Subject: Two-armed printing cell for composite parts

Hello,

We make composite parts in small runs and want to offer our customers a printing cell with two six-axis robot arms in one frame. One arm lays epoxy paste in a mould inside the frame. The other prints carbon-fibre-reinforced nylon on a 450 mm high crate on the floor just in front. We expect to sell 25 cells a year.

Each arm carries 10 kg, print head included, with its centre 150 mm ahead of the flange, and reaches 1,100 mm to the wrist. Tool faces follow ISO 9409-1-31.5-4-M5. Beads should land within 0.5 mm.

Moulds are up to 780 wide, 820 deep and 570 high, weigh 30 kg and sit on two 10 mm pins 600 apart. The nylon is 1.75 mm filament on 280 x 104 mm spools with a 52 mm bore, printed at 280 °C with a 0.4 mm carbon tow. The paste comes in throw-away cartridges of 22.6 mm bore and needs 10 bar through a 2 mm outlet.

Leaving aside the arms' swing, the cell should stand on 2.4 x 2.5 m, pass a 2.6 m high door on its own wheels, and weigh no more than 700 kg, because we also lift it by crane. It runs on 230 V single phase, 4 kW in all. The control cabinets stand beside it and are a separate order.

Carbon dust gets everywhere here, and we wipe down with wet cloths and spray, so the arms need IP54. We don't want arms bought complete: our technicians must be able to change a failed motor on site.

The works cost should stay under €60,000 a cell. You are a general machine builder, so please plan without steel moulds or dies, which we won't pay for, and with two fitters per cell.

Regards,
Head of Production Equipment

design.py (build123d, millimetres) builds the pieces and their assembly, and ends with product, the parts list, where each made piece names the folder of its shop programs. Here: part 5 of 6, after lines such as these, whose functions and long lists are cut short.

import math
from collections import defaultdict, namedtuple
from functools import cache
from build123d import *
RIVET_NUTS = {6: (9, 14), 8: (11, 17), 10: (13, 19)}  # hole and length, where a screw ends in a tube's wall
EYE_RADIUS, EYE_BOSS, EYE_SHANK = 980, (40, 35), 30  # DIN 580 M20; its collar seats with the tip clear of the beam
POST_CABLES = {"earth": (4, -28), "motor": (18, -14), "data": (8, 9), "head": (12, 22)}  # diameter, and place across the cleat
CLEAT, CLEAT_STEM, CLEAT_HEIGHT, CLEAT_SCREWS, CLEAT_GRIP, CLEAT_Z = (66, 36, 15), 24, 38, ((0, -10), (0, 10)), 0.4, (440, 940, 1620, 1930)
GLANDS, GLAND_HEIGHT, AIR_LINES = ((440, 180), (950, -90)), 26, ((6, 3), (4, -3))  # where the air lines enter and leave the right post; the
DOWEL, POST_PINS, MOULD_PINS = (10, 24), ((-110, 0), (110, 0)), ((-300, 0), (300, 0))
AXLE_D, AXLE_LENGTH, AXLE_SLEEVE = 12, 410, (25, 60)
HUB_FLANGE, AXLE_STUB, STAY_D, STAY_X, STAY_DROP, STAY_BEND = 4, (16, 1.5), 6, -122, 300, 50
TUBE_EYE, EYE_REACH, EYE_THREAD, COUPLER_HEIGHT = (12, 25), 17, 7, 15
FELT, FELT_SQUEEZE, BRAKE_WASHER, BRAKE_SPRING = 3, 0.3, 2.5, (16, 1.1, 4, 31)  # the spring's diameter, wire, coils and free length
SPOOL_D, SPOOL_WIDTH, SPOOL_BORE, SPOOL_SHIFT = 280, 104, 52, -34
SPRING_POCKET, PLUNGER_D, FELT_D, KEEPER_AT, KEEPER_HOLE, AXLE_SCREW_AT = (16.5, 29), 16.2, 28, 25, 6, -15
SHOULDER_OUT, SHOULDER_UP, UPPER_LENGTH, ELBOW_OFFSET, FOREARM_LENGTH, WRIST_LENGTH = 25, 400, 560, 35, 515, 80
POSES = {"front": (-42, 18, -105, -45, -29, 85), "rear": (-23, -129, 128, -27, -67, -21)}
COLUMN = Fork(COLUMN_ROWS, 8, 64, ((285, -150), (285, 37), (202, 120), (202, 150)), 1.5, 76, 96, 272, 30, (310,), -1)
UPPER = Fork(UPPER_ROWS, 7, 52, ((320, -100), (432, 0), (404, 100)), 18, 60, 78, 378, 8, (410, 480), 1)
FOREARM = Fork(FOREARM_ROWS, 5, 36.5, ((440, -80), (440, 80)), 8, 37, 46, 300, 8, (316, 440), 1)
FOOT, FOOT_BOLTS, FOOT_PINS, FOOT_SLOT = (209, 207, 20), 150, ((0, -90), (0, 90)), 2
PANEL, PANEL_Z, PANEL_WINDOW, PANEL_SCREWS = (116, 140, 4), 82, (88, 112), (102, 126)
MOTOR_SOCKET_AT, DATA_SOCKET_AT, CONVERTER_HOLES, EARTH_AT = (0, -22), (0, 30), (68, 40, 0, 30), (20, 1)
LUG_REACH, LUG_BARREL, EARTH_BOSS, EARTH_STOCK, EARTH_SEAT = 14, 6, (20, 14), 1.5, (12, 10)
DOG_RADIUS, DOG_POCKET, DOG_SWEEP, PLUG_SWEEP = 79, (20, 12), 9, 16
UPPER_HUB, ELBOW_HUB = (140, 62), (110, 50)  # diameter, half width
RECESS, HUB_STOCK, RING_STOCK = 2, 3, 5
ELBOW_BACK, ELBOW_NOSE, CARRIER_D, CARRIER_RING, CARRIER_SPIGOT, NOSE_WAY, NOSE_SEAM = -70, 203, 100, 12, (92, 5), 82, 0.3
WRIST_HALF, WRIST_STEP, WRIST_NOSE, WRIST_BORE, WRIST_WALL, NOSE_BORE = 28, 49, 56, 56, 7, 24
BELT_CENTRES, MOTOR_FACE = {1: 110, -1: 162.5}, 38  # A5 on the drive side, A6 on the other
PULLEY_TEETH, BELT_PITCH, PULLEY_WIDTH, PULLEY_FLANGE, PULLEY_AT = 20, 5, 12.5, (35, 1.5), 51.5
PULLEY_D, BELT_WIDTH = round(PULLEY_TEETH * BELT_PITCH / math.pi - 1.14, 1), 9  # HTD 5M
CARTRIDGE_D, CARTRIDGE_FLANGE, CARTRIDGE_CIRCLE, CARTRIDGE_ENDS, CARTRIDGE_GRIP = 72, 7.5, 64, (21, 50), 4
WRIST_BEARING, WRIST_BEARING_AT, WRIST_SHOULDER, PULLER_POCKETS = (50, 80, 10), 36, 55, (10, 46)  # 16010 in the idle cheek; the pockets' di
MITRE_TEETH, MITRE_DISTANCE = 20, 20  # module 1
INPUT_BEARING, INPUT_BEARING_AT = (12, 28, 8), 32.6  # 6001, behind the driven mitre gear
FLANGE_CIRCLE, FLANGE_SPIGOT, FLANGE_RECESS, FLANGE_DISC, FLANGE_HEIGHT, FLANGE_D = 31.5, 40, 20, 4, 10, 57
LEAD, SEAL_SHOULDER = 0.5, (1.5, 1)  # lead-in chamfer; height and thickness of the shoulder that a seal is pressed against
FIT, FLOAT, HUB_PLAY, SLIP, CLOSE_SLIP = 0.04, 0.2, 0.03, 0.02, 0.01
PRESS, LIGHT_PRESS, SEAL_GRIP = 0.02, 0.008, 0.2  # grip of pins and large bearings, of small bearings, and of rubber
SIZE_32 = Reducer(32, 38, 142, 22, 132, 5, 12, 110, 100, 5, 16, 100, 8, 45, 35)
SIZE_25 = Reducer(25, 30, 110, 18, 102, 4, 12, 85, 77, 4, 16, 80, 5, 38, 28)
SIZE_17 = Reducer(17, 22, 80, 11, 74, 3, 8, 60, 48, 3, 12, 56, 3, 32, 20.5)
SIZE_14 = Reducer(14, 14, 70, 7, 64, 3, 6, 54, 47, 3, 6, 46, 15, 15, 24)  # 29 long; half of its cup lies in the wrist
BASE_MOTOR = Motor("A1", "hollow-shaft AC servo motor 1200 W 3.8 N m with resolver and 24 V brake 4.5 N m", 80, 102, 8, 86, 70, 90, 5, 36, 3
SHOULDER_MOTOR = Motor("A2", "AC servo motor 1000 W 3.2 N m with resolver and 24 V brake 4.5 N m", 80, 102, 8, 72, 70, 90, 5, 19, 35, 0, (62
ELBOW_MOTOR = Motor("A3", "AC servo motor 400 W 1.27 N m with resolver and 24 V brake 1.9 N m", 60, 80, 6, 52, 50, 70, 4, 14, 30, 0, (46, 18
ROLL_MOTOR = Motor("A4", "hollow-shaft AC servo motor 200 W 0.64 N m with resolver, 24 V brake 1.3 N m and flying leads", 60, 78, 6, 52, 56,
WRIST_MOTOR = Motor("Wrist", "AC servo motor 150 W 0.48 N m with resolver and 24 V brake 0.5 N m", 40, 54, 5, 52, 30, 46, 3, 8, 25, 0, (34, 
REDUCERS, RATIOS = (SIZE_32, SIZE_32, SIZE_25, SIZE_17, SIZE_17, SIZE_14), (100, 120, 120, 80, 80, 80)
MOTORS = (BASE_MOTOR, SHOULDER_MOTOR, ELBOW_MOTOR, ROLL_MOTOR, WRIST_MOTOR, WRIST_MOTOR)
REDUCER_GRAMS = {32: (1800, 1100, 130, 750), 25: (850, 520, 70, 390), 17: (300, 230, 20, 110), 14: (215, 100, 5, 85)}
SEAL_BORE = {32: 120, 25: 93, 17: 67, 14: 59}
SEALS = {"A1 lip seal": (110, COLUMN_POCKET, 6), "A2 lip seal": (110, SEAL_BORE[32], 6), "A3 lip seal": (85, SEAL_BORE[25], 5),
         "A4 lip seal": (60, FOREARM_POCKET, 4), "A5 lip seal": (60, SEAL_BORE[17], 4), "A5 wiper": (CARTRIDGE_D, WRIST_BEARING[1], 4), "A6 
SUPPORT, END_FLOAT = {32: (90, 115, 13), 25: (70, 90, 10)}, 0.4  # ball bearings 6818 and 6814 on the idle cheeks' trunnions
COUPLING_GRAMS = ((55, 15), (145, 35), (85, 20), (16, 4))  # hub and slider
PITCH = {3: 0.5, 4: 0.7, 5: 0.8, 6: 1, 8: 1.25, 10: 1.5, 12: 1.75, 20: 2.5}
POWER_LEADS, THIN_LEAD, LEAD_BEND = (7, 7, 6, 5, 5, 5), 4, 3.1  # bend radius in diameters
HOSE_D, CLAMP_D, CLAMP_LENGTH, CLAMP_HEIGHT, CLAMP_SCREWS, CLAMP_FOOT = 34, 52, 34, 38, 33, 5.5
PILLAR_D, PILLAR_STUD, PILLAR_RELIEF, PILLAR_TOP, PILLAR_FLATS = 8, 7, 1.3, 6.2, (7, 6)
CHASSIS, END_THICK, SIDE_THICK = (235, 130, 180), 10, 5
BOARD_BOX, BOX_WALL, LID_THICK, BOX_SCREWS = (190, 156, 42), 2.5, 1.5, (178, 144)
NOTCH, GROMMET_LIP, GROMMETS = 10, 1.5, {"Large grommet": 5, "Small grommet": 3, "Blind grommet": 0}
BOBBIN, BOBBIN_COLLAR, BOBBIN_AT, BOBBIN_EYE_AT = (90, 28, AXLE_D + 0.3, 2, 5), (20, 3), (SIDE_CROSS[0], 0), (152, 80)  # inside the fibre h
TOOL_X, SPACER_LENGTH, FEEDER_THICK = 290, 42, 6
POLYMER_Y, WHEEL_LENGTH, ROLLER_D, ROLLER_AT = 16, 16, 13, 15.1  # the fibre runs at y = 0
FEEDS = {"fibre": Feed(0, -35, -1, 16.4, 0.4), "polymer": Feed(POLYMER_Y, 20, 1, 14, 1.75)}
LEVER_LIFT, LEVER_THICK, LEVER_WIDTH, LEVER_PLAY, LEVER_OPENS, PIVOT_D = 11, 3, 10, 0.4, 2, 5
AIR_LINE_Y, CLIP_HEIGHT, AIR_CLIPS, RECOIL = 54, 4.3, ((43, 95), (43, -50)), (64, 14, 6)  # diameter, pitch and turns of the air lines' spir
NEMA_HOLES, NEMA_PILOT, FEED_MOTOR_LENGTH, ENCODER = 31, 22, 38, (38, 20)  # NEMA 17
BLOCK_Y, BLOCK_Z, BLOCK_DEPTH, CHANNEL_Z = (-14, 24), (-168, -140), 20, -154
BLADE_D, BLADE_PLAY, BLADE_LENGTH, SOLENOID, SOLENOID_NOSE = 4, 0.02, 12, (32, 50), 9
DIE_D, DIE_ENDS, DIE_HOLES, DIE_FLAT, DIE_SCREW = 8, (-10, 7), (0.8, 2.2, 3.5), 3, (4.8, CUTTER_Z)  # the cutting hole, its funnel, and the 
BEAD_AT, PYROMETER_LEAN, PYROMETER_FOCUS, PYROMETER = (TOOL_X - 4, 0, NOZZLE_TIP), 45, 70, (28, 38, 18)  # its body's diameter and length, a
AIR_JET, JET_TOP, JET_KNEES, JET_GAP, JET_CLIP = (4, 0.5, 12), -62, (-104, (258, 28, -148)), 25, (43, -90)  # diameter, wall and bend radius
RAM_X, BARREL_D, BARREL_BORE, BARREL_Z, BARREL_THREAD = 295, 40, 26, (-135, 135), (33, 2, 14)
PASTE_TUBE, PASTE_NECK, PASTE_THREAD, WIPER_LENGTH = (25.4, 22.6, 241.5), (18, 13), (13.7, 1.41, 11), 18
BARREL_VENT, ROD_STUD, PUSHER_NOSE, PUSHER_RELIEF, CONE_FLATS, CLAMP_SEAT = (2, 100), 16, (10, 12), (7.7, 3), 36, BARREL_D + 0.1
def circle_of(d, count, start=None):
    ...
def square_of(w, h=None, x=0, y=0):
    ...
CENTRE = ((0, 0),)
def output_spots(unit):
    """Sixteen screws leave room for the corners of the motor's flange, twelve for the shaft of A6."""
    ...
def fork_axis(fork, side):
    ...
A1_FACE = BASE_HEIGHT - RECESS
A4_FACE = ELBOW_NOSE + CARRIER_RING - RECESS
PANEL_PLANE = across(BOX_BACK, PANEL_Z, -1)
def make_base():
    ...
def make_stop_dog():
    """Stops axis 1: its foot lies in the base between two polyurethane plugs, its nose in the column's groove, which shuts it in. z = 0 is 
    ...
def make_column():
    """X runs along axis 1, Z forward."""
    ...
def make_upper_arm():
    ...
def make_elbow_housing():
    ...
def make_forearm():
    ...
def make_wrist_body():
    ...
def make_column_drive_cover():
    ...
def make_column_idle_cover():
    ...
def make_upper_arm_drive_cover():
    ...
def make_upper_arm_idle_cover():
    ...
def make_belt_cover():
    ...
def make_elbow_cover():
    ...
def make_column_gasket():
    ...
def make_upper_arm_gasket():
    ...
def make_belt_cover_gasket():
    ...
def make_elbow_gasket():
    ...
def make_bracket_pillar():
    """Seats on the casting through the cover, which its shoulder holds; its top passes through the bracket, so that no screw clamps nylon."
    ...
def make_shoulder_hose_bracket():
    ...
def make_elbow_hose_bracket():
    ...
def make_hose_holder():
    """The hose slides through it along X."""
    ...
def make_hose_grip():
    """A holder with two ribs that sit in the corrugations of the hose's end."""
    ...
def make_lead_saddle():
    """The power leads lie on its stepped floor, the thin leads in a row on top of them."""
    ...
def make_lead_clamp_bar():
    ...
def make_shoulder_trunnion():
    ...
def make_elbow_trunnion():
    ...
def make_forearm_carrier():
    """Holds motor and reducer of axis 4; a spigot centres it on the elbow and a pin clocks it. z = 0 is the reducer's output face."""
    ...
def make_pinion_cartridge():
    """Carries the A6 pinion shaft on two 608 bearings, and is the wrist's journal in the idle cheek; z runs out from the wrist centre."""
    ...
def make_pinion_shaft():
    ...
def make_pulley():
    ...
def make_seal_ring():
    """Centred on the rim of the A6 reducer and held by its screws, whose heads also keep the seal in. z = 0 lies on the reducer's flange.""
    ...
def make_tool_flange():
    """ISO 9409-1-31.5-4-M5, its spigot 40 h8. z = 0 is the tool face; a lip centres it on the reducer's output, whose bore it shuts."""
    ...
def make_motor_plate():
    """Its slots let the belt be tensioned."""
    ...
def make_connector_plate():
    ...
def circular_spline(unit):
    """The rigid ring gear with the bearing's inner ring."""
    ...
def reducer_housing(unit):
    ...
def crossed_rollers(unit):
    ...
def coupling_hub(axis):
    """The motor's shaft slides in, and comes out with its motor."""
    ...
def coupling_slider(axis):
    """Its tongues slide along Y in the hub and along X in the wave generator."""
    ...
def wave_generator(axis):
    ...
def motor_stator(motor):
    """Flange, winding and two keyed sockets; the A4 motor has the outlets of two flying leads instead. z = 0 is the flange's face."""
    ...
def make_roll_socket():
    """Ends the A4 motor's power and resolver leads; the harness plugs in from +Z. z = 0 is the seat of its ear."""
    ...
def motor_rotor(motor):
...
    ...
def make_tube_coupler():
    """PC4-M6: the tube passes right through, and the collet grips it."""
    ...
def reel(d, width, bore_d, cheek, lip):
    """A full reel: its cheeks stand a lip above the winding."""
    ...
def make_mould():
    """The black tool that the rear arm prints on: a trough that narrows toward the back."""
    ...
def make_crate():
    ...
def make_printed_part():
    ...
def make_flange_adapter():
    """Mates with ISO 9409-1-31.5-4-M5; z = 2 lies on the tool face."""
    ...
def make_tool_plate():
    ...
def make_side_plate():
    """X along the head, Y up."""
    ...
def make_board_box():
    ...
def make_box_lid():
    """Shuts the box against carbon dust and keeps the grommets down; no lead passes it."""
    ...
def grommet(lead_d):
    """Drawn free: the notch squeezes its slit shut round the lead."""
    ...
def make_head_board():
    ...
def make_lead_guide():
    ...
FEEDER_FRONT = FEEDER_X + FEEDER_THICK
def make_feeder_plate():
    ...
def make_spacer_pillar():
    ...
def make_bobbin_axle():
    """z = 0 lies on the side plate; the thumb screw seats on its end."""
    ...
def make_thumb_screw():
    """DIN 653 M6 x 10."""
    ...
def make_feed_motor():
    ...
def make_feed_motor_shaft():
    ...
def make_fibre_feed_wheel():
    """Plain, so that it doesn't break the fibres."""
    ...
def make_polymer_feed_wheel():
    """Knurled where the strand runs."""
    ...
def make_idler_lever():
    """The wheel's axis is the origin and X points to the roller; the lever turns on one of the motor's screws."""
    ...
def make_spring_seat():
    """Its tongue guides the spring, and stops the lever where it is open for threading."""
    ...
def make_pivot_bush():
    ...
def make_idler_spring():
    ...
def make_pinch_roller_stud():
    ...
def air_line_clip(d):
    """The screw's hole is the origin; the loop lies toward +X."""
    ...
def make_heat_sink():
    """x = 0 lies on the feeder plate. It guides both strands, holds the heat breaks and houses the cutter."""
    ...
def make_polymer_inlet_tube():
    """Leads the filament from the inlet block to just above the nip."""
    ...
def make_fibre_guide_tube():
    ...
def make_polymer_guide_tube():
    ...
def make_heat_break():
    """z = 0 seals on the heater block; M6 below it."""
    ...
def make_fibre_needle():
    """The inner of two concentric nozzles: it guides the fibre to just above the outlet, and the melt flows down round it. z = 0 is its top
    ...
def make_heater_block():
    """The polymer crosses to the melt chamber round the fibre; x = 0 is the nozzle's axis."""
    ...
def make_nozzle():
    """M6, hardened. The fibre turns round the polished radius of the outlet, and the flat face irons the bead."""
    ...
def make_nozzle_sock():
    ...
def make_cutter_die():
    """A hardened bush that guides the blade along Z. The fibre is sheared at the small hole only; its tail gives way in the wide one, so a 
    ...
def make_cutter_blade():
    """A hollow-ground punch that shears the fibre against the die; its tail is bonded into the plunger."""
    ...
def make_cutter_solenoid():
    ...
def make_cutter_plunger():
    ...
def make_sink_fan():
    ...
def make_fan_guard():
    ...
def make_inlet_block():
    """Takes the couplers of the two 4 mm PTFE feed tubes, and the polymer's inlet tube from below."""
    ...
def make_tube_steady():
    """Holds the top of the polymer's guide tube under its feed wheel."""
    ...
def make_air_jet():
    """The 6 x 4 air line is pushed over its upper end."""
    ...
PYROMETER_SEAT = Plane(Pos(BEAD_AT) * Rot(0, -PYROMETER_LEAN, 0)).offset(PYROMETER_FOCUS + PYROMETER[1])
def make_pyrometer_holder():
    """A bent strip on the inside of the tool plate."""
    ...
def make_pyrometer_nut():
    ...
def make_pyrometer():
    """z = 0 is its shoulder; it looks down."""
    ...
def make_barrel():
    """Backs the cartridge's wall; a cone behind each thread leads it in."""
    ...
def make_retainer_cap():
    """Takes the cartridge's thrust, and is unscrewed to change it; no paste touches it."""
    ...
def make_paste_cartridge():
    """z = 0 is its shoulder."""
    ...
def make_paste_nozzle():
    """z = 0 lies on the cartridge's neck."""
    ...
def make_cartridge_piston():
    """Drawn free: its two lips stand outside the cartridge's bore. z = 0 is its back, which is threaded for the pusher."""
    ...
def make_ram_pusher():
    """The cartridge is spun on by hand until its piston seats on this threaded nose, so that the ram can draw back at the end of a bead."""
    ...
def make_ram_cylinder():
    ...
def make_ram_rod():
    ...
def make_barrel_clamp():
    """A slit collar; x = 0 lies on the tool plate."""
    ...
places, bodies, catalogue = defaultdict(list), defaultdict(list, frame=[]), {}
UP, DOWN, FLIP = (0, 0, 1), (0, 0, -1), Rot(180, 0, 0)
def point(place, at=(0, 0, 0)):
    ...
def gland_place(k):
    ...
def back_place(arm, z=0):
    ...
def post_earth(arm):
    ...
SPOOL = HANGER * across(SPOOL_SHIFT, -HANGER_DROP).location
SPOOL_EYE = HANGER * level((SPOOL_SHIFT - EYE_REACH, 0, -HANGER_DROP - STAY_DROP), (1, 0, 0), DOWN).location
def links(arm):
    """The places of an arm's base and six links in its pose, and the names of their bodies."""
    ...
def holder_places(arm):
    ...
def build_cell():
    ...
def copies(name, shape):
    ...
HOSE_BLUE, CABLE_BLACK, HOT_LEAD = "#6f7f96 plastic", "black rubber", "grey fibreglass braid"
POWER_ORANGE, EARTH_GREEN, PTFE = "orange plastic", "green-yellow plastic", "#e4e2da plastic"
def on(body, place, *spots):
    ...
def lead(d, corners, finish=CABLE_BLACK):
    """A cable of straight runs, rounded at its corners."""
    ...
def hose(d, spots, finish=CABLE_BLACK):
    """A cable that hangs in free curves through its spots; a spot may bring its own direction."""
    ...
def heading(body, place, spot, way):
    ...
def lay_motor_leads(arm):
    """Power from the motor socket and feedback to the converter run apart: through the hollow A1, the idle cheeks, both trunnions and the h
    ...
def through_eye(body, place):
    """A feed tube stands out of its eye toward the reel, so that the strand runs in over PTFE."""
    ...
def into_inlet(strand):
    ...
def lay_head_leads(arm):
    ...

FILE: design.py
def lay_cables():
    def free(body, *spots):
        return on(body, Pos(), *spots)

    def holder(arm, k):
        body, place = links(arm)[1][(1, 2, 6, 6)[k]], holder_places(arm)[k]
        return [heading(body, place, (end * CLAMP_LENGTH / 2, 0, CLAMP_HEIGHT), (1, 0, 0))[0] for end in (-1, 1)]

    def base_socket(arm, spot, height):
        return heading("frame", links(arm)[0][0] * PANEL_PLANE.location, (*spot, PANEL[2] + height), DOWN)

    def climb(arm, name, top=CLEAT_Z[-1]):
        """Up a post through its cleats."""
        ends = (CLEAT_Z[0] - CLEAT[1] / 2, top + CLEAT[1] / 2)
        return [heading("frame", back_place(arm), (POST_CABLES[name][1], z, CLEAT_HEIGHT), (0, 1, 0))[0] for z in ends]

    def from_post(arm, name, spots, end):
        hose(POST_CABLES[name][0], climb(arm, name) + free("frame", *spots) + end)

    for arm in POSES:
        hose(THIN_LEAD, climb(arm, "earth", CLEAT_Z[0]) + heading("frame", post_earth(arm), (0, LUG_REACH, LUG_BARREL / 2 + 0.6), (0, -1, 0)), EARTH_GREEN)
        lay_motor_leads(arm)
        lay_head_leads(arm)
    head, flange = links("front")[0][6], "front flange"
    mouth = heading("frame", Pos(), (1180, -610, 1770), (0.05, -0.2, -1))
    hose(HOSE_D, mouth + free("frame", (1165, -700, 1510), (1060, -815, 1365)) + holder("front", 0) + free("front upper arm", (842, -1125, 1250), (890, -1135, 1105), (1015, -1060, 1040))
         + holder("front", 1) + free("front elbow", (1200, -1110, 830), (1160, -1275, 705)) + free("front forearm", (1055, -1425, 680), (900, -1520, 770)) + holder("front", 2) + holder("front", 3), HOSE_BLUE)
    from_post("front", "head", ((935, -440, 2080), (1000, -455, 2130), (1080, -520, 2040), (1135, -580, 1900)), mouth)
    from_post("front", "motor", ((1000, -492, 2075), (1062, -535, 2080), (1100, -575, 1990), (1110, -615, 1870), (1079, -650, 1744), (960, -665, 1590)), base_socket("front", MOTOR_SOCKET_AT, 58))
    from_post("front", "data", ((945, -450, 2070), (1010, -470, 2115), (1080, -540, 2030), (1122, -630, 1880), (1100, -675, 1730), (1040, -695, 1615), (900, -700, 1535)), base_socket("front", DATA_SOCKET_AT, 44))
    mouth = heading("frame", Pos(), (175, 900, 1800), (0.15, -0.35, -1))
    hose(HOSE_D, mouth + free("frame", (210, 810, 1560)) + holder("rear", 0) + free("rear upper arm", (150, 450, 1550)) + holder("rear", 1)
         + free("rear elbow", (75, 100, 1760), (225, 90, 1650)) + free("rear forearm", (295, 150, 1460), (190, 110, 1300)) + holder("rear", 2) + holder("rear", 3), "#56657a plastic")
    from_post("rear", "head", ((-5, 1195, 2100), (70, 1160, 2170), (120, 1040, 2110), (155, 945, 1950)), mouth)
    from_post("rear", "motor", ((35, 1170, 2060), (95, 1125, 2085), (110, 1040, 2000), (50, 965, 1830)), base_socket("rear", MOTOR_SOCKET_AT, 58))
    from_post("rear", "data", ((-30, 1165, 2090), (-90, 1120, 2140), (-95, 1020, 2050), (-40, 925, 1830)), base_socket("rear", DATA_SOCKET_AT, 44))
    # The filament's PTFE feed tube is 2.3 m long, for 2.1 m at the arm's farthest reach.
    lead(FEEDS["polymer"].strand, on("frame", SPOOL, (-110, -50, 0)) + on("frame", SPOOL_EYE, (-TUBE_EYE[0], 0, EYE_REACH)), "black nylon filament")
    hose(4, through_eye("frame", SPOOL_EYE) + free("frame", (600, -280, 1310), (520, -60, 1310), (420, 10, 1300), (385, -200, 1240)) + free("front upper arm", (440, -700, 1180))
         + free(flange, (500, -1250, 1110), (545, -1560, 1030)) + into_inlet("polymer"), PTFE)
    # Two air lines cool the bead and keep the pyrometer's lens clean. Their recoil spirals pay out 1.1 m as the arm reaches away.
    (coil, pitch, turns), outlet, (x, y, z) = RECOIL, gland_place(1), point(PYROMETER_SEAT.location, (0, PYROMETER[0] / 2, 10 - PYROMETER[1]))
    to_bead = [heading(flange, head, (FEEDER_FRONT + CLIP_HEIGHT, AIR_LINE_Y, height), DOWN)[0] for height in (AIR_CLIPS[0][1] + 8, JET_TOP - 12)]
    to_lens = [heading(flange, head, (254, AIR_LINE_Y + 8, height), DOWN)[0] for height in (90, -80)] + heading(flange, head, (x, y, z), (0, -1, 0))
    for k, ((d, across_gland), end) in enumerate(zip(AIR_LINES, (to_bead, to_lens))):
        spiral = [(*spot, GLAND_HEIGHT + coil + pitch * n / 6) for n, spot in enumerate(circle_of(coil, 6, 90 + 180 * k) * turns)]
        hose(d, heading("frame", outlet, (across_gland, 0, GLAND_HEIGHT), UP) + on("frame", outlet, *spiral, (0, 0, spiral[-1][2] + coil)) + free("frame", (770, -1050, 905 + 14 * k))
             + free(flange, (690, -1540, 945 + 14 * k)) + on(flange, head, (235 - 12 * k, 62, 165)) + end, "#c9bd5c plastic")


# ================================================================ Pieces
STEEL, CAST, ALLOY, NYLON, STAINLESS, RUBBER = "mild steel S235", "aluminium A356", "aluminium 6061-T6", "PA12", "stainless steel 304", "rubber NBR"
FOAM = "foam"  # closed-cell EPDM
FRAME_ORANGE, ARM_ORANGE, BLACK, DARK, BLUE = "#d4521a paint", "#dc6a1c paint", "#1b1b1e paint", "black plastic", "#1f3560 paint"
MADE = (
    (STEEL, FRAME_ORANGE, "Rail, End member, Middle member, Stringer, Rail cap, Corner plate, Tee plate, Post sole, Post cheek, Post, Arm post, Rear arm post, Top beam, Hanger beam, Knee plate, Hub plate, Eye boss, Short crush tube, Long crush tube"),
    (STEEL, "#2b2420 paint", "Hanger bow, Hanger pad, Axle sleeve, Axle stub"),
    (STEEL, "zinc steel", "Motor plate, Idler lever, Spring seat, Pyrometer holder"),
    ("spring steel", "steel", "Idler spring, Brake spring"),
    (STEEL, BLACK, "Connector plate"),
    (STAINLESS, "stainless steel", "Spool axle, Tube stay, Fibre guide tube, Polymer guide tube, Polymer inlet tube, Heat break, Fibre needle, Air jet"),
    ("stainless steel 303", "stainless steel", "Fibre feed wheel, Polymer feed wheel, Pivot bush, Bracket pillar, Bobbin axle"),
    ("alloy steel 42CrMo4", "steel", "Tool flange, Pinion shaft, Stop dog"),
    ("tool steel O1", "steel", "Nozzle, Cutter blade, Cutter die"),
    (CAST, ARM_ORANGE, "Column, Upper arm, Elbow housing, Forearm, Wrist body"),
    (CAST, BLACK, "Base"),
    (ALLOY, "aluminium", "Work plate, Shoulder trunnion, Elbow trunnion, Pinion cartridge, Pulley, Base guide sleeve, Forearm guide sleeve, Heater block, Heat sink, Box lid, Lead clamp bar, Tube eye, Seal ring, Brake plunger"),
    (ALLOY, ARM_ORANGE, "Forearm carrier"),
    (ALLOY, "#141a52 paint", "Mount plate, Rear mount plate"),
    (ALLOY, "#5f7c9c paint", "Cable duct"),
    (ALLOY, "#1c2338 paint", "Barrel"),
    (ALLOY, BLACK, "Back plate, Flange adapter, Tool plate, Side plate, Feeder plate, Barrel clamp, Retainer cap, Inlet block"),
    ("acetal (POM)", DARK, "Spool hub, Ram pusher"),
    (NYLON, ARM_ORANGE, "Column drive cover, Column idle cover, Upper arm drive cover, Upper arm idle cover, Belt cover, Elbow cover"),
    (NYLON, DARK, "Elbow hose bracket, Shoulder hose bracket, Tube steady, Lead saddle, Column sleeve bush, Forearm sleeve bush, Cleat base, Cleat cap"),
    (NYLON, "white plastic", "Hose holder, Hose grip, Lead guide"),
    (NYLON, "#b3923c plastic", "Board box"),
    (FOAM, "black rubber", "Column gasket, Upper arm gasket, Belt cover gasket, Elbow gasket"),
    ("FR4", "green", "Head board"),
)


def threads(m, z0, z1, spots=CENTRE, male=False, pitch=None):
    return [{"male": male, "d": m, "pitch": pitch or PITCH[m], "from": [x, y, z0], "to": [x, y, z1]} for x, y in spots]


def bought(title, grams, finish="steel", material="steel", **more):
    return {"bought": title, "grams": grams, "finish": finish, "material": material, **more}


def list_pieces():
    pieces = {name: {"folder": name.lower().replace(" ", "_"), "material": material, "finish": finish} for material, finish, names in MADE for name in names.split(", ")}
    pieces["Grey board box"] = {**pieces["Board box"], "finish": "#8f9190 plastic"}
    pieces["Dark hose grip"] = {**pieces["Hose grip"], "finish": DARK}
    m, pitch, depth = BARREL_THREAD
    pieces["Barrel"]["threads"] = threads(m, BARREL_Z[0], BARREL_Z[0] + depth + 2 * pitch, pitch=pitch) + threads(m, BARREL_Z[1], BARREL_Z[1] - depth - 2 * pitch, pitch=pitch)
    pieces["Retainer cap"]["threads"] = threads(m, 3, depth, male=True, pitch=pitch)
    pieces["Heater block"]["threads"] = threads(6, BLOCK_Z[1], BLOCK_Z[1] - 8, [(0, 0), (0, POLYMER_Y)]) + threads(6, BLOCK_Z[0], BLOCK_Z[0] + 8)
    pieces["Heat break"]["threads"] = threads(6, -1.6, -7, male=True)
    pieces["Nozzle"]["threads"] = threads(6, 1.6, 7, male=True)
    pieces["Tube eye"]["threads"] = threads(6, 0, EYE_THREAD + 1.5)
    pieces["Tube stay"]["threads"] = [{"male": True, "d": STAY_D, "pitch": PITCH[STAY_D], "from": [STAY_END - 12, 0, -STAY_DROP], "to": [STAY_END, 0, -STAY_DROP]}]
    pieces["Bracket pillar"]["threads"] = threads(4, -PILLAR_RELIEF, -PILLAR_STUD, male=True)
    pieces["Ram pusher"]["threads"] = threads(PUSHER_NOSE[0], -PUSHER_RELIEF[1], -PUSHER_NOSE[1], male=True)
    for k, (unit, ratio) in enumerate(zip(REDUCERS, RATIOS)):
        inlet = "input shaft" if k > 3 else "Oldham coupling, " + ("bore with two flats" if MOTORS[k].bore else "keyed bore")
        title = f"strain wave reducer size {unit.size}, {ratio}:1, with crossed roller bearing and input bearings, {inlet}"
        for part, grams in zip(("flexspline", "circular spline", "crossed roller bearing", "wave generator"), REDUCER_GRAMS[unit.size]):
            pieces[f"A{k + 1} {part}"] = bought(title, grams)
        pieces[f"A{k + 1} circular spline"]["threads"] = threads(unit.out_m, 0, 2 * unit.out_m, output_spots(unit))
        if k < 4:
            pieces |= {f"A{k + 1} coupling {part}": bought(title, grams) for part, grams in zip(("hub", "slider"), COUPLING_GRAMS[k])}
            pieces[f"A{k + 1} wave generator"]["grams"] -= sum(COUPLING_GRAMS[k])
    for motor in MOTORS:
        for part, finish, grams in zip(("stator", "rotor", "brake", "resolver"), (BLACK, "steel", "zinc steel", DARK), motor.grams):
            pieces[f"{motor.name} motor {part}"] = bought(motor.title, grams, finish)
    for size, (hole, length) in RIVET_NUTS.items():
        pieces[f"Rivet nut M{size}"] = bought(f"knurled steel rivet nut M{size}, reduced head, {hole} x {length}", round(0.7 * size), "zinc steel", threads=threads(size, size - length, -length))
    for side in ("inner", "outer"):
        pieces[f"Shoulder bearing {side} ring"] = bought("sealed ball bearing 6818-2RS, 90 x 115 x 13", 140)
        pieces[f"Elbow bearing {side} ring"] = bought("sealed ball bearing 6814-2RS, 70 x 90 x 10", 70)
        pieces[f"Wrist bearing {side} ring"] = bought("sealed ball bearing 16010-2RS, 50 x 80 x 10", 90)
        pieces[f"Pinion bearing {side} ring"] = {"bought": "BEARING 608"}
        pieces[f"Input bearing {side} ring"] = {"bought": "BEARING 6001"}
    for name, sizes in SEALS.items():
        pieces[name] = bought("NBR shaft seal {} x {} x {}, machined to size".format(*sizes), round(sizes[1] * (sizes[1] - sizes[0]) / 120), "black rubber", RUBBER)
    for name, side in (("A5 belt", 1), ("A6 belt", -1)):
        pieces[name] = bought(f"toothed belt HTD {round(2 * BELT_CENTRES[side] + PULLEY_TEETH * BELT_PITCH)}-5M, {BELT_WIDTH} wide", 14, "black rubber", "rubber CR")
    for name, d in GROMMETS.items():
        pieces[name] = bought(f"slide-in rubber grommet for a {NOTCH} notch in a {BOX_WALL} wall, " + (f"slit, bore {d}" if d else "blind"), 0.7, "black rubber", "rubber EPDM")
    paste, (npt, npt_pitch, npt_length) = "throw-away cartridge 25.4 x 242 with M10 threaded piston, 72 ml of epoxy paste", PASTE_THREAD
    caster, stepper, roller = "levelling caster 500 kg with screw-down pad", "stepper motor NEMA 17, 0.42 N m, 1.2 A, with encoder", "stud roller 13 mm with polyurethane tyre"
    solenoid, cylinder = "tubular push solenoid 32 x 50, 24 V 50 W at 25% duty, with return spring and thermal cut-out", "electric cylinder 600 N, 180 mm stroke, 24 V stepper with encoder and lead screw"
    return pieces | catalogue | {
        "Levelling caster": bought(caster, 1500, "#e6e3da paint", "aluminium"),
        "Caster pad": bought(caster, 200, "black rubber"),
        "Eye bolt": bought("eye bolt DIN 580 M20", 450, "#5a534c paint", threads=threads(20, 0, -EYE_SHANK, male=True)),
        "Cable gland": bought("cable gland M20 x 1.5, with a two-hole insert for 6 and 4 mm", 10, DARK, "PA6", threads=threads(20, 0, -8, male=True, pitch=1.5)),
        "Filament spool": bought("spool of 1.75 mm nylon filament, 280 mm", 3000, DARK, "ABS"),
        "Fibre bobbin": bought("bobbin of 0.4 mm carbon fibre towpreg, 90 x 28, 400 m", 130, DARK, "ABS"),
        "Thumb screw": bought("knurled thumb screw DIN 653 M6 x 10", 19, "zinc steel", threads=threads(6, 0, -10, male=True)),
        "Tube coupler": bought("push-fit coupler PC4-M6 for 4 mm tube, bored through", 5, "nickel", "brass", threads=threads(6, 0, -5, male=True)),
        "Washer M12": {"bought": "ISO7089 M12"},
        "Thick washer M12": bought("washer DIN 7349 13 x 30 x 6", 27, "zinc steel"),
        "Locating pin": {"bought": "ISO2338 10x24"},
        "Drag washer": bought("felt washer 12 x 28 x 3", 1, "grey felt", "felt"),
        "Brake felt": bought("self-adhesive felt washer 13 x 28 x 3", 1, "grey felt", "felt"),
        "Mould": bought("foam mould with carbon skin, the rear arm's work", 30000, "#16170f plastic", "tooling board", prop=True),
        "Crate": bought("lidded stacking crate", 4500, "#8e8c86 plastic", "PP", prop=True),
        "Printed part": bought("short-fibre print, the front arm's work", 600, "#2c2e31 plastic", "PA12", prop=True),
        "Mitre gear": bought("hardened mitre gear, module 1, 20 teeth, keyed bore 8", 18),
        "Parallel key": bought("parallel key DIN 6885 A 2 x 2 x 8", 0.3),
        "Stop buffer": bought("stop buffer 15 x 8, polyurethane on an M4 steel stud", 5, "black rubber", threads=threads(4, 0, -6, male=True)),
        "Tall stop buffer": bought("stop buffer 15 x 20, polyurethane on an M4 steel stud", 8, "black rubber", threads=threads(4, 0, -6, male=True)),
        "Stop plug": bought("polyurethane buffer plug 20 x 12, 90 Shore A", 4.5, "black rubber", "TPU"),
        "Mesh shim": bought("ground shim ring 8 x 12 x 1, in steps of 0.05", 0.5),
        "Pulley spacer": bought("ground shim ring 8 x 12 x 1.5", 0.7),
        "Washer M4": {"bought": "ISO7089 M4"},
        "Washer M5": {"bought": "ISO7089 M5"},
        "Motor socket": bought("keyed motor connector X30, 6 x 3 phases, brakes and earth, 16 A 500 V, with hood and gland for 18 mm cable", 260, "#55585c paint", "aluminium"),
        "Data socket": bought("keyed data connector X31, 17 poles, M20 x 1.5, with plug", 70, "nickel", "brass", threads=threads(20, 0, -10, male=True, pitch=1.5)),
        "Socket nut": bought("lock nut M20 x 1.5", 6, "nickel", "brass", threads=threads(20, 0, 4, pitch=1.5)),
        "A4 lead socket": bought("twin keyed socket, 2 x 6 poles at 3.0 pitch, 600 V 8.5 A, with mounting ear", 6, DARK, "PA6"),
        "Resolver converter": bought("resolver converter board for six axes with calibration memory, 24 V 5 W", 160, "#1f6b3a plastic", "PBT-GF30", threads=threads(3, 0, -8, square_of(*CONVERTER_HOLES))),
        "Earth lug": bought("ring lug M4 for one or two 4 mm2 earth wires", 2, "tin", "copper"),
        "Earth lock washer": bought("serrated lock washer DIN 6798 A 4.3", 0.2, "zinc steel"),
        "Foot pin": {"bought": "ISO2338 6x20"},
        "Flange pin": {"bought": "ISO2338 5x12"},
        "Diamond pin": bought("hardened diamond locating pin with collar, nose 5 g6 x 5, shank 5 p6 x 5.5", 2),
        "Spacer pillar": bought("hexagon spacer M5 x 42", 22, "zinc steel", threads=threads(5, 0, 12) + threads(5, SPACER_LENGTH, SPACER_LENGTH - 12)),
        "Feed motor": bought(stepper, 340, BLACK, threads=threads(3, 0, -5, square_of(NEMA_HOLES))),
        "Feed motor shaft": bought(stepper, 7),
        "Pinch roller stud": bought(roller, 1.6, threads=threads(3, 0, -LEVER_THICK, male=True)),
        "Pinch roller": bought(roller, 4),
        "Cutter solenoid": bought(solenoid, 220, "zinc steel", threads=threads(10, 0, SOLENOID_NOSE, male=True)),
        "Cutter plunger": bought(solenoid, 37),
        "Sink fan": bought("fan 40 x 10, 24 V 1.5 W", 15, DARK, "PBT-GF30"),
        "Fan guard": bought("finger guard for a 40 mm fan", 5, "blackened steel"),
        "Heater cartridge": bought("cartridge heater 6 x 20, 24 V 70 W", 4, "stainless steel"),
        "Thermal fuse": bought("thermal fuse cartridge 4 x 20, 320 C 10 A", 2, "stainless steel"),
        "Sealing washer": bought("copper sealing washer 3.2 x 6 x 0.5", 0.1, "copper", "copper"),
        "Washer M3": {"bought": "ISO7089 M3"},
        "Lever spacer": bought("round spacer 3.2 x 7 x 11", 2.6, "zinc steel"),
        "Air line clip": bought("P-clip for 6 mm tube", 0.8, DARK, "PA6"),
        "Air jet clip": bought("steel P-clip with rubber liner, for 4 mm tube", 3, "zinc steel"),
        "Temperature sensor": bought("Pt1000 sensor cartridge 3 x 20", 1, "stainless steel"),
        "Nozzle sock": bought("silicone hot-end sock, 300 C", 20, "#3f8fc0 plastic", "silicone"),
        "Pyrometer": bought(f"infrared pyrometer with air purge and close focus, 1 mm spot at {PYROMETER_FOCUS}, M18 x 1, 24 V 0.5 W", 70, BLACK, "aluminium", threads=threads(18, 0, PYROMETER[2], male=True, pitch=1)),
        "Pyrometer nut": bought("sensor lock nut M18 x 1", 6, "nickel", "brass", threads=threads(18, 0, 4, pitch=1)),
        "Paste cartridge": bought(paste, 28, "white plastic", "HDPE", threads=threads(npt, -PASTE_NECK[1], npt_length - PASTE_NECK[1], pitch=npt_pitch)),
        "Cartridge piston": bought(paste, 7, "white plastic", "TPE", threads=threads(PUSHER_NOSE[0], 0, -PUSHER_NOSE[1] - 1.5)),
        "Paste nozzle": bought("throw-away dispensing nozzle, 2 mm outlet", 5, DARK, "HDPE", threads=threads(npt, 0, npt_length, male=True, pitch=npt_pitch)),
        "Ram cylinder": bought(cylinder, 1300, BLUE, "aluminium", threads=threads(m, 0, -depth, male=True, pitch=pitch)),
        "Ram rod": bought(cylinder, 230, threads=threads(8, 0, -ROD_STUD, male=True)),
    }


def tolerances():
    """Pilots and spigots are drawn with their least play; bearing seats at the middle of their band."""
    def sheet(datum, *features, centred_on=()):
        return {"general": "ISO 2768-mK", "datums": [list(datum), *centred_on], "features": list(features)}

    def fitted(at, d, size="H7", position=0.03):
        return {"at": list(at), "d": d, "size": size, "position": position, "ra": 1.6}

    def milled(at, d, size="H8"):
        return fitted(at, d, size, 0.05)

    def hub_sheet(unit, motor, hub, *more):
        """The reducer's face and register are the datums. The motor may lie 0.12 off the reducer, which the coupling takes up; the trunnion floats to its bearing."""
        face, r = hub[1] - RECESS, unit.out_d / 2
        register = {"at": [0, face + 1, 0], "d": unit.out_d, "size": "H8", "ra": 1.6}
        seats = fitted((0, face - 5, 0), motor.spigot, position=0.06), fitted((0, 5 - hub[1], 0), SUPPORT[unit.size][1] + SLIP, "JS8", FLOAT / 2)
        return sheet((0, face, r - 1), register, *seats, *more, centred_on=[[0, face + 1, r]])

    def cheek_seats(fork, unit, sides=(1, -1), position=0.05):
        return [fitted(fork_axis(fork, side).offset(fork.seat + 2).origin, unit.flange_d, "H8", position) for side in sides]

    def trunnion_sheet(unit, fork, hub):
        return sheet((unit.flange_d / 2 - 1.5, 0, 0), fitted((0, 0, hub[1] - fork.seat - 5), SUPPORT[unit.size][0] + PRESS, "js6"))

    a1_seat, a4_seat, spigot = A1_FACE + SIZE_32.length, A4_FACE + SIZE_17.length, RECESS - CARRIER_RING - 2
    races, wrist_race = [(0, 0, CARTRIDGE_ENDS[0] + 3), (0, 0, CARTRIDGE_ENDS[1] - 3)], WRIST_BEARING_AT + WRIST_BEARING[2] / 2
    return {
        "Base": sheet((FOOT[0] / 2 - 5, 0, 0), milled((0, 0, A1_FACE + 1), SIZE_32.out_d), fitted((0, 0, A1_FACE - 5), BASE_MOTOR.spigot), milled((*FOOT_PINS[0], 5), 6, "H7")),
        "Column": sheet((a1_seat, 0, SIZE_32.flange_circle / 2), milled((a1_seat + 4, 0, 0), SIZE_32.spigot_d), *cheek_seats(COLUMN, SIZE_32)),
        "Upper arm": hub_sheet(SIZE_32, SHOULDER_MOTOR, UPPER_HUB, *cheek_seats(UPPER, SIZE_25, position=FLOAT / 2)),
        "Elbow housing": hub_sheet(SIZE_25, ELBOW_MOTOR, ELBOW_HUB, milled((ELBOW_NOSE - 3, 0, ELBOW_OFFSET), CARRIER_SPIGOT[0])),
        "Shoulder trunnion": trunnion_sheet(SIZE_32, COLUMN, UPPER_HUB),
        "Elbow trunnion": trunnion_sheet(SIZE_25, UPPER, ELBOW_HUB),
        "Forearm carrier": sheet((SIZE_17.out_d / 2 - 1, 0, 0), fitted((0, 0, 1), SIZE_17.out_d), fitted((0, 0, spigot), ROLL_MOTOR.spigot), fitted((0, 0, spigot), CARRIER_SPIGOT[0] - FIT, "h7")),
        "Forearm": sheet((a4_seat, 0, SIZE_17.flange_circle / 2), milled((a4_seat + 2, 0, 0), SIZE_17.spigot_d), *cheek_seats(FOREARM, SIZE_17, [1]),
                         milled((FOREARM_LENGTH, -wrist_race, 0), WRIST_BEARING[1] + CLOSE_SLIP, "JS6")),
        "Wrist body": sheet((0, WRIST_HALF - RECESS, SIZE_17.out_d / 2 - 1), milled((0, WRIST_HALF - 1, 0), SIZE_17.out_d), milled((0, 4 - WRIST_HALF, 0), WRIST_BORE),
                            milled((WRIST_NOSE - 5, 0, 0), SIZE_14.spigot_d), milled((INPUT_BEARING_AT + 4, 0, 0), INPUT_BEARING[1] + SLIP, "JS7")),
        "Pinion cartridge": sheet((CARTRIDGE_CIRCLE / 2, 0, WRIST_HALF), fitted(races[0], WRIST_BORE - FIT, "h7"), *[fitted(at, 22 - LIGHT_PRESS, "JS6") for at in races],
                                  fitted((0, 0, wrist_race), WRIST_BEARING[0] + LIGHT_PRESS, "js6")),
        "Pinion shaft": sheet((5, 0, CARTRIDGE_ENDS[0] + 7), *[fitted(at, 8 + LIGHT_PRESS, "js6") for at in races]),
        "Tool flange": sheet((0, FLANGE_CIRCLE / 2, 0), fitted((0, 0, -3), FLANGE_RECESS), milled((FLANGE_CIRCLE / 2, 0, -3), 5, "H7"), fitted((0, 0, -FLANGE_HEIGHT - 1), SIZE_14.out_d),
                             fitted((0, 0, -3), FLANGE_SPIGOT - SLIP, "js8")),  # 40 h8, drawn at the middle of its band
        "Flange adapter": sheet((0, FLANGE_CIRCLE / 2, RECESS), fitted((0, 0, RECESS - LEAD), FLANGE_SPIGOT), fitted((FLANGE_CIRCLE / 2, 0, END_THICK / 2), 5)),
        "Seal ring": sheet((SIZE_14.flange_circle / 2, 0, 0), fitted((0, 0, -1), SIZE_14.flange_d, "H8"), fitted((0, 0, 2), SEAL_BORE[14], "H8", 0.05)),
        "Cutter die": sheet((DIE_D / 2 - 1, 0, DIE_ENDS[0]), fitted((0, 0, -5), BLADE_D), fitted((0, 0, -5), DIE_D - FIT, "h8")),
        "Cutter blade": sheet((BLADE_D / 2 - 0.25, 0, 0), fitted((0, 0, 5), BLADE_D - BLADE_PLAY, "js7")),
    }


PRINT_PATH = (((1.3, -7.3, 4, -5.8, 2.2, 5.2), (-7.6, 18.3, -7.5, -1.1, -13.1, 1.8)), ((-4, 1.7, 3, 8.6, -3.8, -5.4), (-1.8, 21.6, 9, 1.4, -28.3, -12)),
              ((-0.7, 6, -3.2, 4, -2.1, -3.8), (1.4, 26, 6, 2.8, -28.4, -15.1)), ((5.2, -3.5, -2.1, -13.7, 3.5, 9.5), (-7.6, 18.3, -7.5, -1.1, -13.1, 1.8)))
LIFTED = (-30, -25, 25, 30, -20, -30), (20, 0, -20, 30, 25, 20)


def arm_moves(*poses):
    return {f"{arm} A{k}": angle for arm, pose in zip(POSES, poses) for k, angle in enumerate(pose, 1)}


def feeding(angle):
    """The feed wheels turned by an angle, and the pinch rollers that the strands take along."""
    return {f"{strand} {part}": feed.side * angle * ratio for strand, feed in FEEDS.items() for part, ratio in (("feed", 1), ("pinch roller", -feed.wheel / ROLLER_D))}


if __name__ == "__main__":
    build_cell()
    lay_cables()
    assembly = Compound(children=[
        *copies("Middle member", make_middle_member()),  # Middle member
        *copies("Stringer", make_stringer()),  # Stringer
        *copies("End member", make_end_member()),  # End member
        *copies("Rail", make_rail()),  # Rail
        *copies("Rail cap", make_rail_cap()),  # Rail cap
        *copies("Post sole", make_post_sole()),  # Post sole
        *copies("Post cheek", make_post_cheek()),  # Post cheek
        *copies("Rivet nut M8", rivet_nut(8)),  # Rivet nut M8
        *copies("Rivet nut M10", rivet_nut(10)),  # Rivet nut M10
        *copies("Levelling caster", make_levelling_caster()),  # Levelling caster
        *copies("Caster pad", make_caster_pad()),  # Caster pad
        *copies("Corner plate", make_corner_plate()),  # Corner plate
        *copies("Tee plate", make_tee_plate()),  # Tee plate
        *copies("Work plate", make_work_plate()),  # Work plate
        *copies("Arm post", make_arm_post()),  # Arm post
        *copies("Rear arm post", make_rear_arm_post()),  # Rear arm post
        *copies("Short crush tube", make_short_crush_tube()),  # Short crush tube
        *copies("Cable gland", make_cable_gland()),  # Cable gland
        *copies("Earth lock washer", ring(4.3, 8, 0.5)),  # Earth lock washer
        *copies("Earth lug", make_earth_lug()),  # Earth lug
        *copies("Post", make_post()),  # Post
        *copies("Rivet nut M6", rivet_nut(6)),  # Rivet nut M6
        *copies("Hanger beam", make_hanger_beam()),  # Hanger beam
        *copies("Eye boss", make_eye_boss()),  # Eye boss
        *copies("Long crush tube", make_long_crush_tube()),  # Long crush tube
        *copies("Top beam", make_top_beam()),  # Top beam
        *copies("Hub plate", make_hub_plate()),  # Hub plate
        *copies("Eye bolt", make_eye_bolt()),  # Eye bolt
        *copies("Knee plate", make_knee_plate()),  # Knee plate
        *copies("Cable duct", make_cable_duct()),  # Cable duct
        *copies("Hanger pad", make_hanger_pad()),  # Hanger pad
        *copies("Hanger bow", make_hanger_bow()),  # Hanger bow
        *copies("Axle sleeve", make_axle_sleeve()),  # Axle sleeve
        *copies("Axle stub", make_axle_stub()),  # Axle stub
        *copies("Tube stay", make_tube_stay()),  # Tube stay
        *copies("Tube eye", make_tube_eye()),  # Tube eye
        *copies("Tube coupler", make_tube_coupler()),  # Tube coupler
        *copies("Filament spool", reel(SPOOL_D, SPOOL_WIDTH, SPOOL_BORE, 6, 20)),  # Filament spool
        *copies("Spool hub", make_spool_hub()),  # Spool hub
        *copies("Drag washer", ring(AXLE_D - 0.4, FELT_D, FELT)),  # Drag washer
        *copies("Washer M12", ring(13, 24, BRAKE_WASHER)),  # Washer M12
        *copies("Brake spring", make_brake_spring()),  # Brake spring
        *copies("Brake plunger", make_brake_plunger()),  # Brake plunger
        *copies("Brake felt", ring(AXLE_D + 1, FELT_D, FELT)),  # Brake felt
        *copies("Locating pin", dowel(*DOWEL)),  # Locating pin
        *copies("Spool axle", make_spool_axle()),  # Spool axle
        *copies("Mould", make_mould()),  # Mould
        *copies("A6 flexspline", reducer_housing(SIZE_14)),  # A6 flexspline
        *copies("A6 crossed roller bearing", crossed_rollers(SIZE_14)),  # A6 crossed roller bearing
        *copies("A6 circular spline", circular_spline(SIZE_14)),  # A6 circular spline
        *copies("A6 wave generator", wave_generator(5)),  # A6 wave generator
        *copies("Mitre gear", make_mitre_gear()),  # Mitre gear
        *copies("Input bearing outer ring", bearing_ring(INPUT_BEARING, outer=True)),  # Input bearing outer ring
        *copies("Input bearing inner ring", bearing_ring(INPUT_BEARING, outer=False)),  # Input bearing inner ring
        *copies("Mesh shim", ring(8.1, 12, CARTRIDGE_ENDS[0] - MITRE_DISTANCE)),  # Mesh shim
        *copies("Pulley spacer", ring(8.1, 12, PULLEY_AT - CARTRIDGE_ENDS[1])),  # Pulley spacer
        *copies("Wrist body", make_wrist_body()),  # Wrist body
        *copies("Seal ring", make_seal_ring()),  # Seal ring
        *copies("A6 lip seal", lip_seal(*SEALS["A6 lip seal"])),  # A6 lip seal
        *copies("Tool flange", make_tool_flange()),  # Tool flange
        *copies("Pinion cartridge", make_pinion_cartridge()),  # Pinion cartridge

        *copies("Pinion shaft", make_pinion_shaft()),  # Pinion shaft
        *copies("Pinion bearing outer ring", bearing_ring((8, 22, 7), outer=True)),  # Pinion bearing outer ring
        *copies("Pinion bearing inner ring", bearing_ring((8, 22, 7), outer=False)),  # Pinion bearing inner ring
        *copies("Parallel key", make_parallel_key()),  # Parallel key
        *copies("Pulley", make_pulley()),  # Pulley
        *copies("Forearm", make_forearm()),  # Forearm
        *copies("Stop buffer", buffer(15, 8)),  # Stop buffer
        *copies("A5 lip seal", lip_seal(*SEALS["A5 lip seal"])),  # A5 lip seal
        *copies("A5 flexspline", reducer_housing(SIZE_17)),  # A5 flexspline
        *copies("A5 crossed roller bearing", crossed_rollers(SIZE_17)),  # A5 crossed roller bearing
        *copies("A5 circular spline", circular_spline(SIZE_17)),  # A5 circular spline
        *copies("A5 wave generator", wave_generator(4)),  # A5 wave generator
        *copies("A5 wiper", lip_seal(*SEALS["A5 wiper"])),  # A5 wiper
        *copies("Wrist bearing outer ring", floating_bearing_ring(WRIST_BEARING, outer=True)),  # Wrist bearing outer ring
        *copies("Wrist bearing inner ring", floating_bearing_ring(WRIST_BEARING, outer=False)),  # Wrist bearing inner ring
        *copies("Motor plate", make_motor_plate()),  # Motor plate
        *copies("Wrist motor stator", motor_stator(WRIST_MOTOR)),  # Wrist motor stator
        *copies("Wrist motor rotor", motor_rotor(WRIST_MOTOR)),  # Wrist motor rotor
        *copies("Wrist motor brake", motor_brake(WRIST_MOTOR)),  # Wrist motor brake
        *copies("Wrist motor resolver", motor_resolver(WRIST_MOTOR)),  # Wrist motor resolver
        *copies("A5 belt", belt(BELT_CENTRES[1])),  # A5 belt
        *copies("A6 belt", belt(BELT_CENTRES[-1])),  # A6 belt
        *copies("Forearm sleeve bush", make_forearm_sleeve_bush()),  # Forearm sleeve bush
        *copies("A4 flexspline", reducer_housing(SIZE_17)),  # A4 flexspline
        *copies("A4 crossed roller bearing", crossed_rollers(SIZE_17)),  # A4 crossed roller bearing
        *copies("A4 circular spline", circular_spline(SIZE_17)),  # A4 circular spline
        *copies("A4 wave generator", wave_generator(3)),  # A4 wave generator
        *copies("A4 coupling hub", coupling_hub(3)),  # A4 coupling hub
        *copies("A4 coupling slider", coupling_slider(3)),  # A4 coupling slider
        *copies("A4 lip seal", lip_seal(*SEALS["A4 lip seal"])),  # A4 lip seal
        *copies("Forearm carrier", make_forearm_carrier()),  # Forearm carrier
        *copies("A4 motor stator", motor_stator(ROLL_MOTOR)),  # A4 motor stator
        *copies("A4 motor rotor", motor_rotor(ROLL_MOTOR)),  # A4 motor rotor
        *copies("A4 motor brake", motor_brake(ROLL_MOTOR)),  # A4 motor brake
        *copies("A4 motor resolver", motor_resolver(ROLL_MOTOR)),  # A4 motor resolver
        *copies("Forearm guide sleeve", make_forearm_guide_sleeve()),  # Forearm guide sleeve
        *copies("A4 lead socket", make_roll_socket()),  # A4 lead socket
        *copies("Connector plate", make_connector_plate()),  # Connector plate
        *copies("Motor socket", make_motor_socket()),  # Motor socket
        *copies("Data socket", make_data_socket()),  # Data socket
        *copies("Socket nut", make_socket_nut()),  # Socket nut
        *copies("Resolver converter", make_resolver_converter()),  # Resolver converter
        *copies("Base", make_base()),  # Base
        *copies("Stop dog", make_stop_dog()),  # Stop dog
        *copies("Stop plug", dowel(DOG_POCKET[0] + SEAL_GRIP, DOG_POCKET[1])),  # Stop plug
        *copies("Column", make_column()),  # Column
        *copies("Tall stop buffer", buffer(15, 20)),  # Tall stop buffer
        *copies("Column sleeve bush", make_column_sleeve_bush()),  # Column sleeve bush
        *copies("A1 flexspline", reducer_housing(SIZE_32)),  # A1 flexspline
        *copies("A1 crossed roller bearing", crossed_rollers(SIZE_32)),  # A1 crossed roller bearing
        *copies("A1 circular spline", circular_spline(SIZE_32)),  # A1 circular spline
        *copies("A1 wave generator", wave_generator(0)),  # A1 wave generator
        *copies("A1 coupling hub", coupling_hub(0)),  # A1 coupling hub
        *copies("A1 coupling slider", coupling_slider(0)),  # A1 coupling slider
        *copies("A1 lip seal", lip_seal(*SEALS["A1 lip seal"])),  # A1 lip seal
        *copies("A1 motor stator", motor_stator(BASE_MOTOR)),  # A1 motor stator
        *copies("A1 motor rotor", motor_rotor(BASE_MOTOR)),  # A1 motor rotor
        *copies("A1 motor brake", motor_brake(BASE_MOTOR)),  # A1 motor brake
        *copies("A1 motor resolver", motor_resolver(BASE_MOTOR)),  # A1 motor resolver
        *copies("Base guide sleeve", make_base_guide_sleeve()),  # Base guide sleeve
        *copies("Upper arm", make_upper_arm()),  # Upper arm
        *copies("A2 lip seal", lip_seal(*SEALS["A2 lip seal"])),  # A2 lip seal
        *copies("A2 flexspline", reducer_housing(SIZE_32)),  # A2 flexspline
        *copies("A2 crossed roller bearing", crossed_rollers(SIZE_32)),  # A2 crossed roller bearing
        *copies("A2 circular spline", circular_spline(SIZE_32)),  # A2 circular spline
        *copies("A2 wave generator", wave_generator(1)),  # A2 wave generator
        *copies("A2 coupling hub", coupling_hub(1)),  # A2 coupling hub
        *copies("A2 coupling slider", coupling_slider(1)),  # A2 coupling slider
        *copies("A2 motor stator", motor_stator(SHOULDER_MOTOR)),  # A2 motor stator
        *copies("A2 motor rotor", motor_rotor(SHOULDER_MOTOR)),  # A2 motor rotor
        *copies("A2 motor brake", motor_brake(SHOULDER_MOTOR)),  # A2 motor brake
        *copies("A2 motor resolver", motor_resolver(SHOULDER_MOTOR)),  # A2 motor resolver
        *copies("Shoulder trunnion", make_shoulder_trunnion()),  # Shoulder trunnion
        *copies("Shoulder bearing outer ring", floating_bearing_ring(SUPPORT[32], outer=True)),  # Shoulder bearing outer ring
        *copies("Shoulder bearing inner ring", floating_bearing_ring(SUPPORT[32], outer=False)),  # Shoulder bearing inner ring
        *copies("Lead saddle", make_lead_saddle()),  # Lead saddle
        *copies("Lead clamp bar", make_lead_clamp_bar()),  # Lead clamp bar
        *copies("Elbow housing", make_elbow_housing()),  # Elbow housing
        *copies("A3 lip seal", lip_seal(*SEALS["A3 lip seal"])),  # A3 lip seal
        *copies("A3 flexspline", reducer_housing(SIZE_25)),  # A3 flexspline
        *copies("A3 crossed roller bearing", crossed_rollers(SIZE_25)),  # A3 crossed roller bearing
        *copies("A3 circular spline", circular_spline(SIZE_25)),  # A3 circular spline
        *copies("A3 wave generator", wave_generator(2)),  # A3 wave generator
        *copies("A3 coupling hub", coupling_hub(2)),  # A3 coupling hub
        *copies("A3 coupling slider", coupling_slider(2)),  # A3 coupling slider
        *copies("A3 motor stator", motor_stator(ELBOW_MOTOR)),  # A3 motor stator
        *copies("A3 motor rotor", motor_rotor(ELBOW_MOTOR)),  # A3 motor rotor
        *copies("A3 motor brake", motor_brake(ELBOW_MOTOR)),  # A3 motor brake
        *copies("A3 motor resolver", motor_resolver(ELBOW_MOTOR)),  # A3 motor resolver
        *copies("Elbow trunnion", make_elbow_trunnion()),  # Elbow trunnion
        *copies("Elbow bearing outer ring", floating_bearing_ring(SUPPORT[25], outer=True)),  # Elbow bearing outer ring
        *copies("Elbow bearing inner ring", floating_bearing_ring(SUPPORT[25], outer=False)),  # Elbow bearing inner ring
        *copies("Column gasket", make_column_gasket()),  # Column gasket
        *copies("Column idle cover", make_column_idle_cover()),  # Column idle cover
        *copies("Column drive cover", make_column_drive_cover()),  # Column drive cover
        *copies("Bracket pillar", make_bracket_pillar()),  # Bracket pillar
        *copies("Washer M4", ring(4.3, 9, 0.8)),  # Washer M4
        *copies("Shoulder hose bracket", make_shoulder_hose_bracket()),  # Shoulder hose bracket
        *copies("Hose holder", make_hose_holder()),  # Hose holder
        *copies("Upper arm gasket", make_upper_arm_gasket()),  # Upper arm gasket
        *copies("Upper arm drive cover", make_upper_arm_drive_cover()),  # Upper arm drive cover
        *copies("Upper arm idle cover", make_upper_arm_idle_cover()),  # Upper arm idle cover
        *copies("Elbow hose bracket", make_elbow_hose_bracket()),  # Elbow hose bracket
        *copies("Belt cover gasket", make_belt_cover_gasket()),  # Belt cover gasket
        *copies("Belt cover", make_belt_cover()),  # Belt cover
        *copies("Elbow gasket", make_elbow_gasket()),  # Elbow gasket
        *copies("Elbow cover", make_elbow_cover()),  # Elbow cover
        *copies("Mount plate", make_mount_plate()),  # Mount plate
        *copies("Rear mount plate", make_rear_mount_plate()),  # Rear mount plate
        *copies("Foot pin", dowel(6, 20)),  # Foot pin
        *copies("Back plate", make_back_plate()),  # Back plate
        *copies("Thick washer M12", ring(13, 30, 6)),  # Thick washer M12
        *copies("Cleat base", make_cleat_base()),  # Cleat base
        *copies("Cleat cap", make_cleat_cap()),  # Cleat cap
        *copies("Washer M5", ring(5.3, 10, 1)),  # Washer M5
        *copies("Tool plate", make_tool_plate()),  # Tool plate
        *copies("Heat break", make_heat_break()),  # Heat break
        *copies("Fibre needle", make_fibre_needle()),  # Fibre needle
        *copies("Heater block", make_heater_block()),  # Heater block
        *copies("Nozzle", make_nozzle()),  # Nozzle
        *copies("Heater cartridge", dowel(6, BLOCK_DEPTH)),  # Heater cartridge
        *copies("Temperature sensor", dowel(3, BLOCK_DEPTH)),  # Temperature sensor
        *copies("Thermal fuse", dowel(4, BLOCK_DEPTH)),  # Thermal fuse
        *copies("Nozzle sock", make_nozzle_sock()),  # Nozzle sock
        *copies("Sealing washer", ring(3.2, 6, 0.5)),  # Sealing washer
        *copies("Cutter solenoid", make_cutter_solenoid()),  # Cutter solenoid
        *copies("Cutter plunger", make_cutter_plunger()),  # Cutter plunger
        *copies("Cutter blade", make_cutter_blade()),  # Cutter blade
        *copies("Cutter die", make_cutter_die()),  # Cutter die
        *copies("Heat sink", make_heat_sink()),  # Heat sink
        *copies("Fibre guide tube", make_fibre_guide_tube()),  # Fibre guide tube
        *copies("Polymer guide tube", make_polymer_guide_tube()),  # Polymer guide tube
        *copies("Sink fan", make_sink_fan()),  # Sink fan
        *copies("Fan guard", make_fan_guard()),  # Fan guard
        *copies("Feeder plate", make_feeder_plate()),  # Feeder plate
        *copies("Tube steady", make_tube_steady()),  # Tube steady
        *copies("Feed motor", make_feed_motor()),  # Feed motor
        *copies("Feed motor shaft", make_feed_motor_shaft()),  # Feed motor shaft
        *copies("Fibre feed wheel", make_fibre_feed_wheel()),  # Fibre feed wheel
        *copies("Idler lever", make_idler_lever()),  # Idler lever
        *copies("Pinch roller stud", make_pinch_roller_stud()),  # Pinch roller stud
        *copies("Pinch roller", ring(4.1, ROLLER_D, 5)),  # Pinch roller
        *copies("Idler spring", make_idler_spring()),  # Idler spring
        *copies("Spring seat", make_spring_seat()),  # Spring seat
        *copies("Lever spacer", ring(3.2, 7, LEVER_LIFT)),  # Lever spacer
        *copies("Pivot bush", make_pivot_bush()),  # Pivot bush
        *copies("Washer M3", ring(3.2, 7, 0.5)),  # Washer M3
        *copies("Polymer feed wheel", make_polymer_feed_wheel()),  # Polymer feed wheel
        *copies("Air line clip", air_line_clip(AIR_LINES[0][0])),  # Air line clip
        *copies("Air jet", make_air_jet()),  # Air jet
        *copies("Air jet clip", air_line_clip(AIR_JET[0] - FIT)),  # Air jet clip
        *copies("Pyrometer holder", make_pyrometer_holder()),  # Pyrometer holder
        *copies("Pyrometer", make_pyrometer()),  # Pyrometer
        *copies("Pyrometer nut", make_pyrometer_nut()),  # Pyrometer nut
        *copies("Inlet block", make_inlet_block()),  # Inlet block
        *copies("Polymer inlet tube", make_polymer_inlet_tube()),  # Polymer inlet tube
        *copies("Bobbin axle", make_bobbin_axle()),  # Bobbin axle
        *copies("Fibre bobbin", reel(*BOBBIN)),  # Fibre bobbin
        *copies("Thumb screw", make_thumb_screw()),  # Thumb screw
        *copies("Spacer pillar", make_spacer_pillar()),  # Spacer pillar
        *copies("Flange adapter", make_flange_adapter()),  # Flange adapter
        *copies("Flange pin", dowel(5, 12)),  # Flange pin
        *copies("Diamond pin", make_diamond_pin()),  # Diamond pin
        *copies("Grey board box", make_board_box()),  # Grey board box
        *copies("Head board", make_head_board()),  # Head board
        *copies("Box lid", make_box_lid()),  # Box lid
        *copies("Large grommet", grommet(GROMMETS["Large grommet"])),  # Large grommet
        *copies("Small grommet", grommet(GROMMETS["Small grommet"])),  # Small grommet
        *copies("Blind grommet", grommet(GROMMETS["Blind grommet"])),  # Blind grommet
        *copies("Side plate", make_side_plate()),  # Side plate
        *copies("Hose grip", make_hose_grip()),  # Hose grip
        *copies("Lead guide", make_lead_guide()),  # Lead guide
        *copies("Ram pusher", make_ram_pusher()),  # Ram pusher
        *copies("Paste cartridge", make_paste_cartridge()),  # Paste cartridge
        *copies("Cartridge piston", make_cartridge_piston()),  # Cartridge piston
        *copies("Retainer cap", make_retainer_cap()),  # Retainer cap
        *copies("Ram cylinder", make_ram_cylinder()),  # Ram cylinder
        *copies("Ram rod", make_ram_rod()),  # Ram rod
        *copies("Barrel", make_barrel()),  # Barrel
        *copies("Barrel clamp", make_barrel_clamp()),  # Barrel clamp
        *copies("Paste nozzle", make_paste_nozzle()),  # Paste nozzle
        *copies("Board box", make_board_box()),  # Board box
        *copies("Dark hose grip", make_hose_grip()),  # Dark hose grip
        *copies("Crate", make_crate()),  # Crate
        *copies("Printed part", make_printed_part()),  # Printed part
        *copies("Cap screw M10x40", cap_screw(10, 40)),  # Cap screw M10x40
        *copies("Cap screw M3x10", cap_screw(3, 10)),  # Cap screw M3x10
        *copies("Cap screw M3x12", cap_screw(3, 12)),  # Cap screw M3x12
        *copies("Cap screw M3x16", cap_screw(3, 16)),  # Cap screw M3x16
        *copies("Cap screw M3x25", cap_screw(3, 25)),  # Cap screw M3x25
        *copies("Cap screw M3x35", cap_screw(3, 35)),  # Cap screw M3x35
        *copies("Cap screw M3x4", cap_screw(3, 4)),  # Cap screw M3x4
        *copies("Cap screw M3x6", cap_screw(3, 6)),  # Cap screw M3x6
        *copies("Cap screw M3x8", cap_screw(3, 8)),  # Cap screw M3x8
        *copies("Cap screw M4x10", cap_screw(4, 10)),  # Cap screw M4x10
        *copies("Cap screw M4x12", cap_screw(4, 12)),  # Cap screw M4x12
        *copies("Cap screw M4x16", cap_screw(4, 16)),  # Cap screw M4x16
        *copies("Cap screw M4x25", cap_screw(4, 25)),  # Cap screw M4x25
        *copies("Cap screw M4x6", cap_screw(4, 6)),  # Cap screw M4x6
        *copies("Cap screw M4x8", cap_screw(4, 8)),  # Cap screw M4x8
        *copies("Cap screw M5x16", cap_screw(5, 16)),  # Cap screw M5x16
        *copies("Cap screw M5x20", cap_screw(5, 20)),  # Cap screw M5x20
        *copies("Cap screw M5x25", cap_screw(5, 25)),  # Cap screw M5x25
        *copies("Cap screw M5x30", cap_screw(5, 30)),  # Cap screw M5x30
        *copies("Cap screw M5x60", cap_screw(5, 60)),  # Cap screw M5x60
        *copies("Cap screw M6x12", cap_screw(6, 12)),  # Cap screw M6x12
        *copies("Cap screw M6x16", cap_screw(6, 16)),  # Cap screw M6x16
        *copies("Cap screw M8x50", cap_screw(8, 50)),  # Cap screw M8x50
        *copies("Countersunk screw M8x40", countersunk_screw(8, 40)),  # Countersunk screw M8x40
        *copies("Hex bolt M10x25", hex_bolt(10, 25)),  # Hex bolt M10x25
        *copies("Hex bolt M12x110", hex_bolt(12, 110)),  # Hex bolt M12x110
        *copies("Hex bolt M12x120", hex_bolt(12, 120)),  # Hex bolt M12x120
        *copies("Hex bolt M12x140", hex_bolt(12, 140)),  # Hex bolt M12x140
        *copies("Hex bolt M8x25", hex_bolt(8, 25)),  # Hex bolt M8x25
        *copies("Nut M12", make_nut_m12()),  # Nut M12
        *copies("Set screw M3x12", set_screw(3, 12)),  # Set screw M3x12
        *copies("Set screw M3x4", set_screw(3, 4)),  # Set screw M3x4
        *copies("Set screw M6x6", set_screw(6, 6)),  # Set screw M6x6
        *copies("Tapping screw 2.9x13", tapping_screw(2.9, 13)),  # Tapping screw 2.9x13
        *copies("Tapping screw 2.9x9.5", tapping_screw(2.9, 9.5)),  # Tapping screw 2.9x9.5
        *copies("Tapping screw 4.2x16", tapping_screw(4.2, 16)),  # Tapping screw 4.2x16
    ])
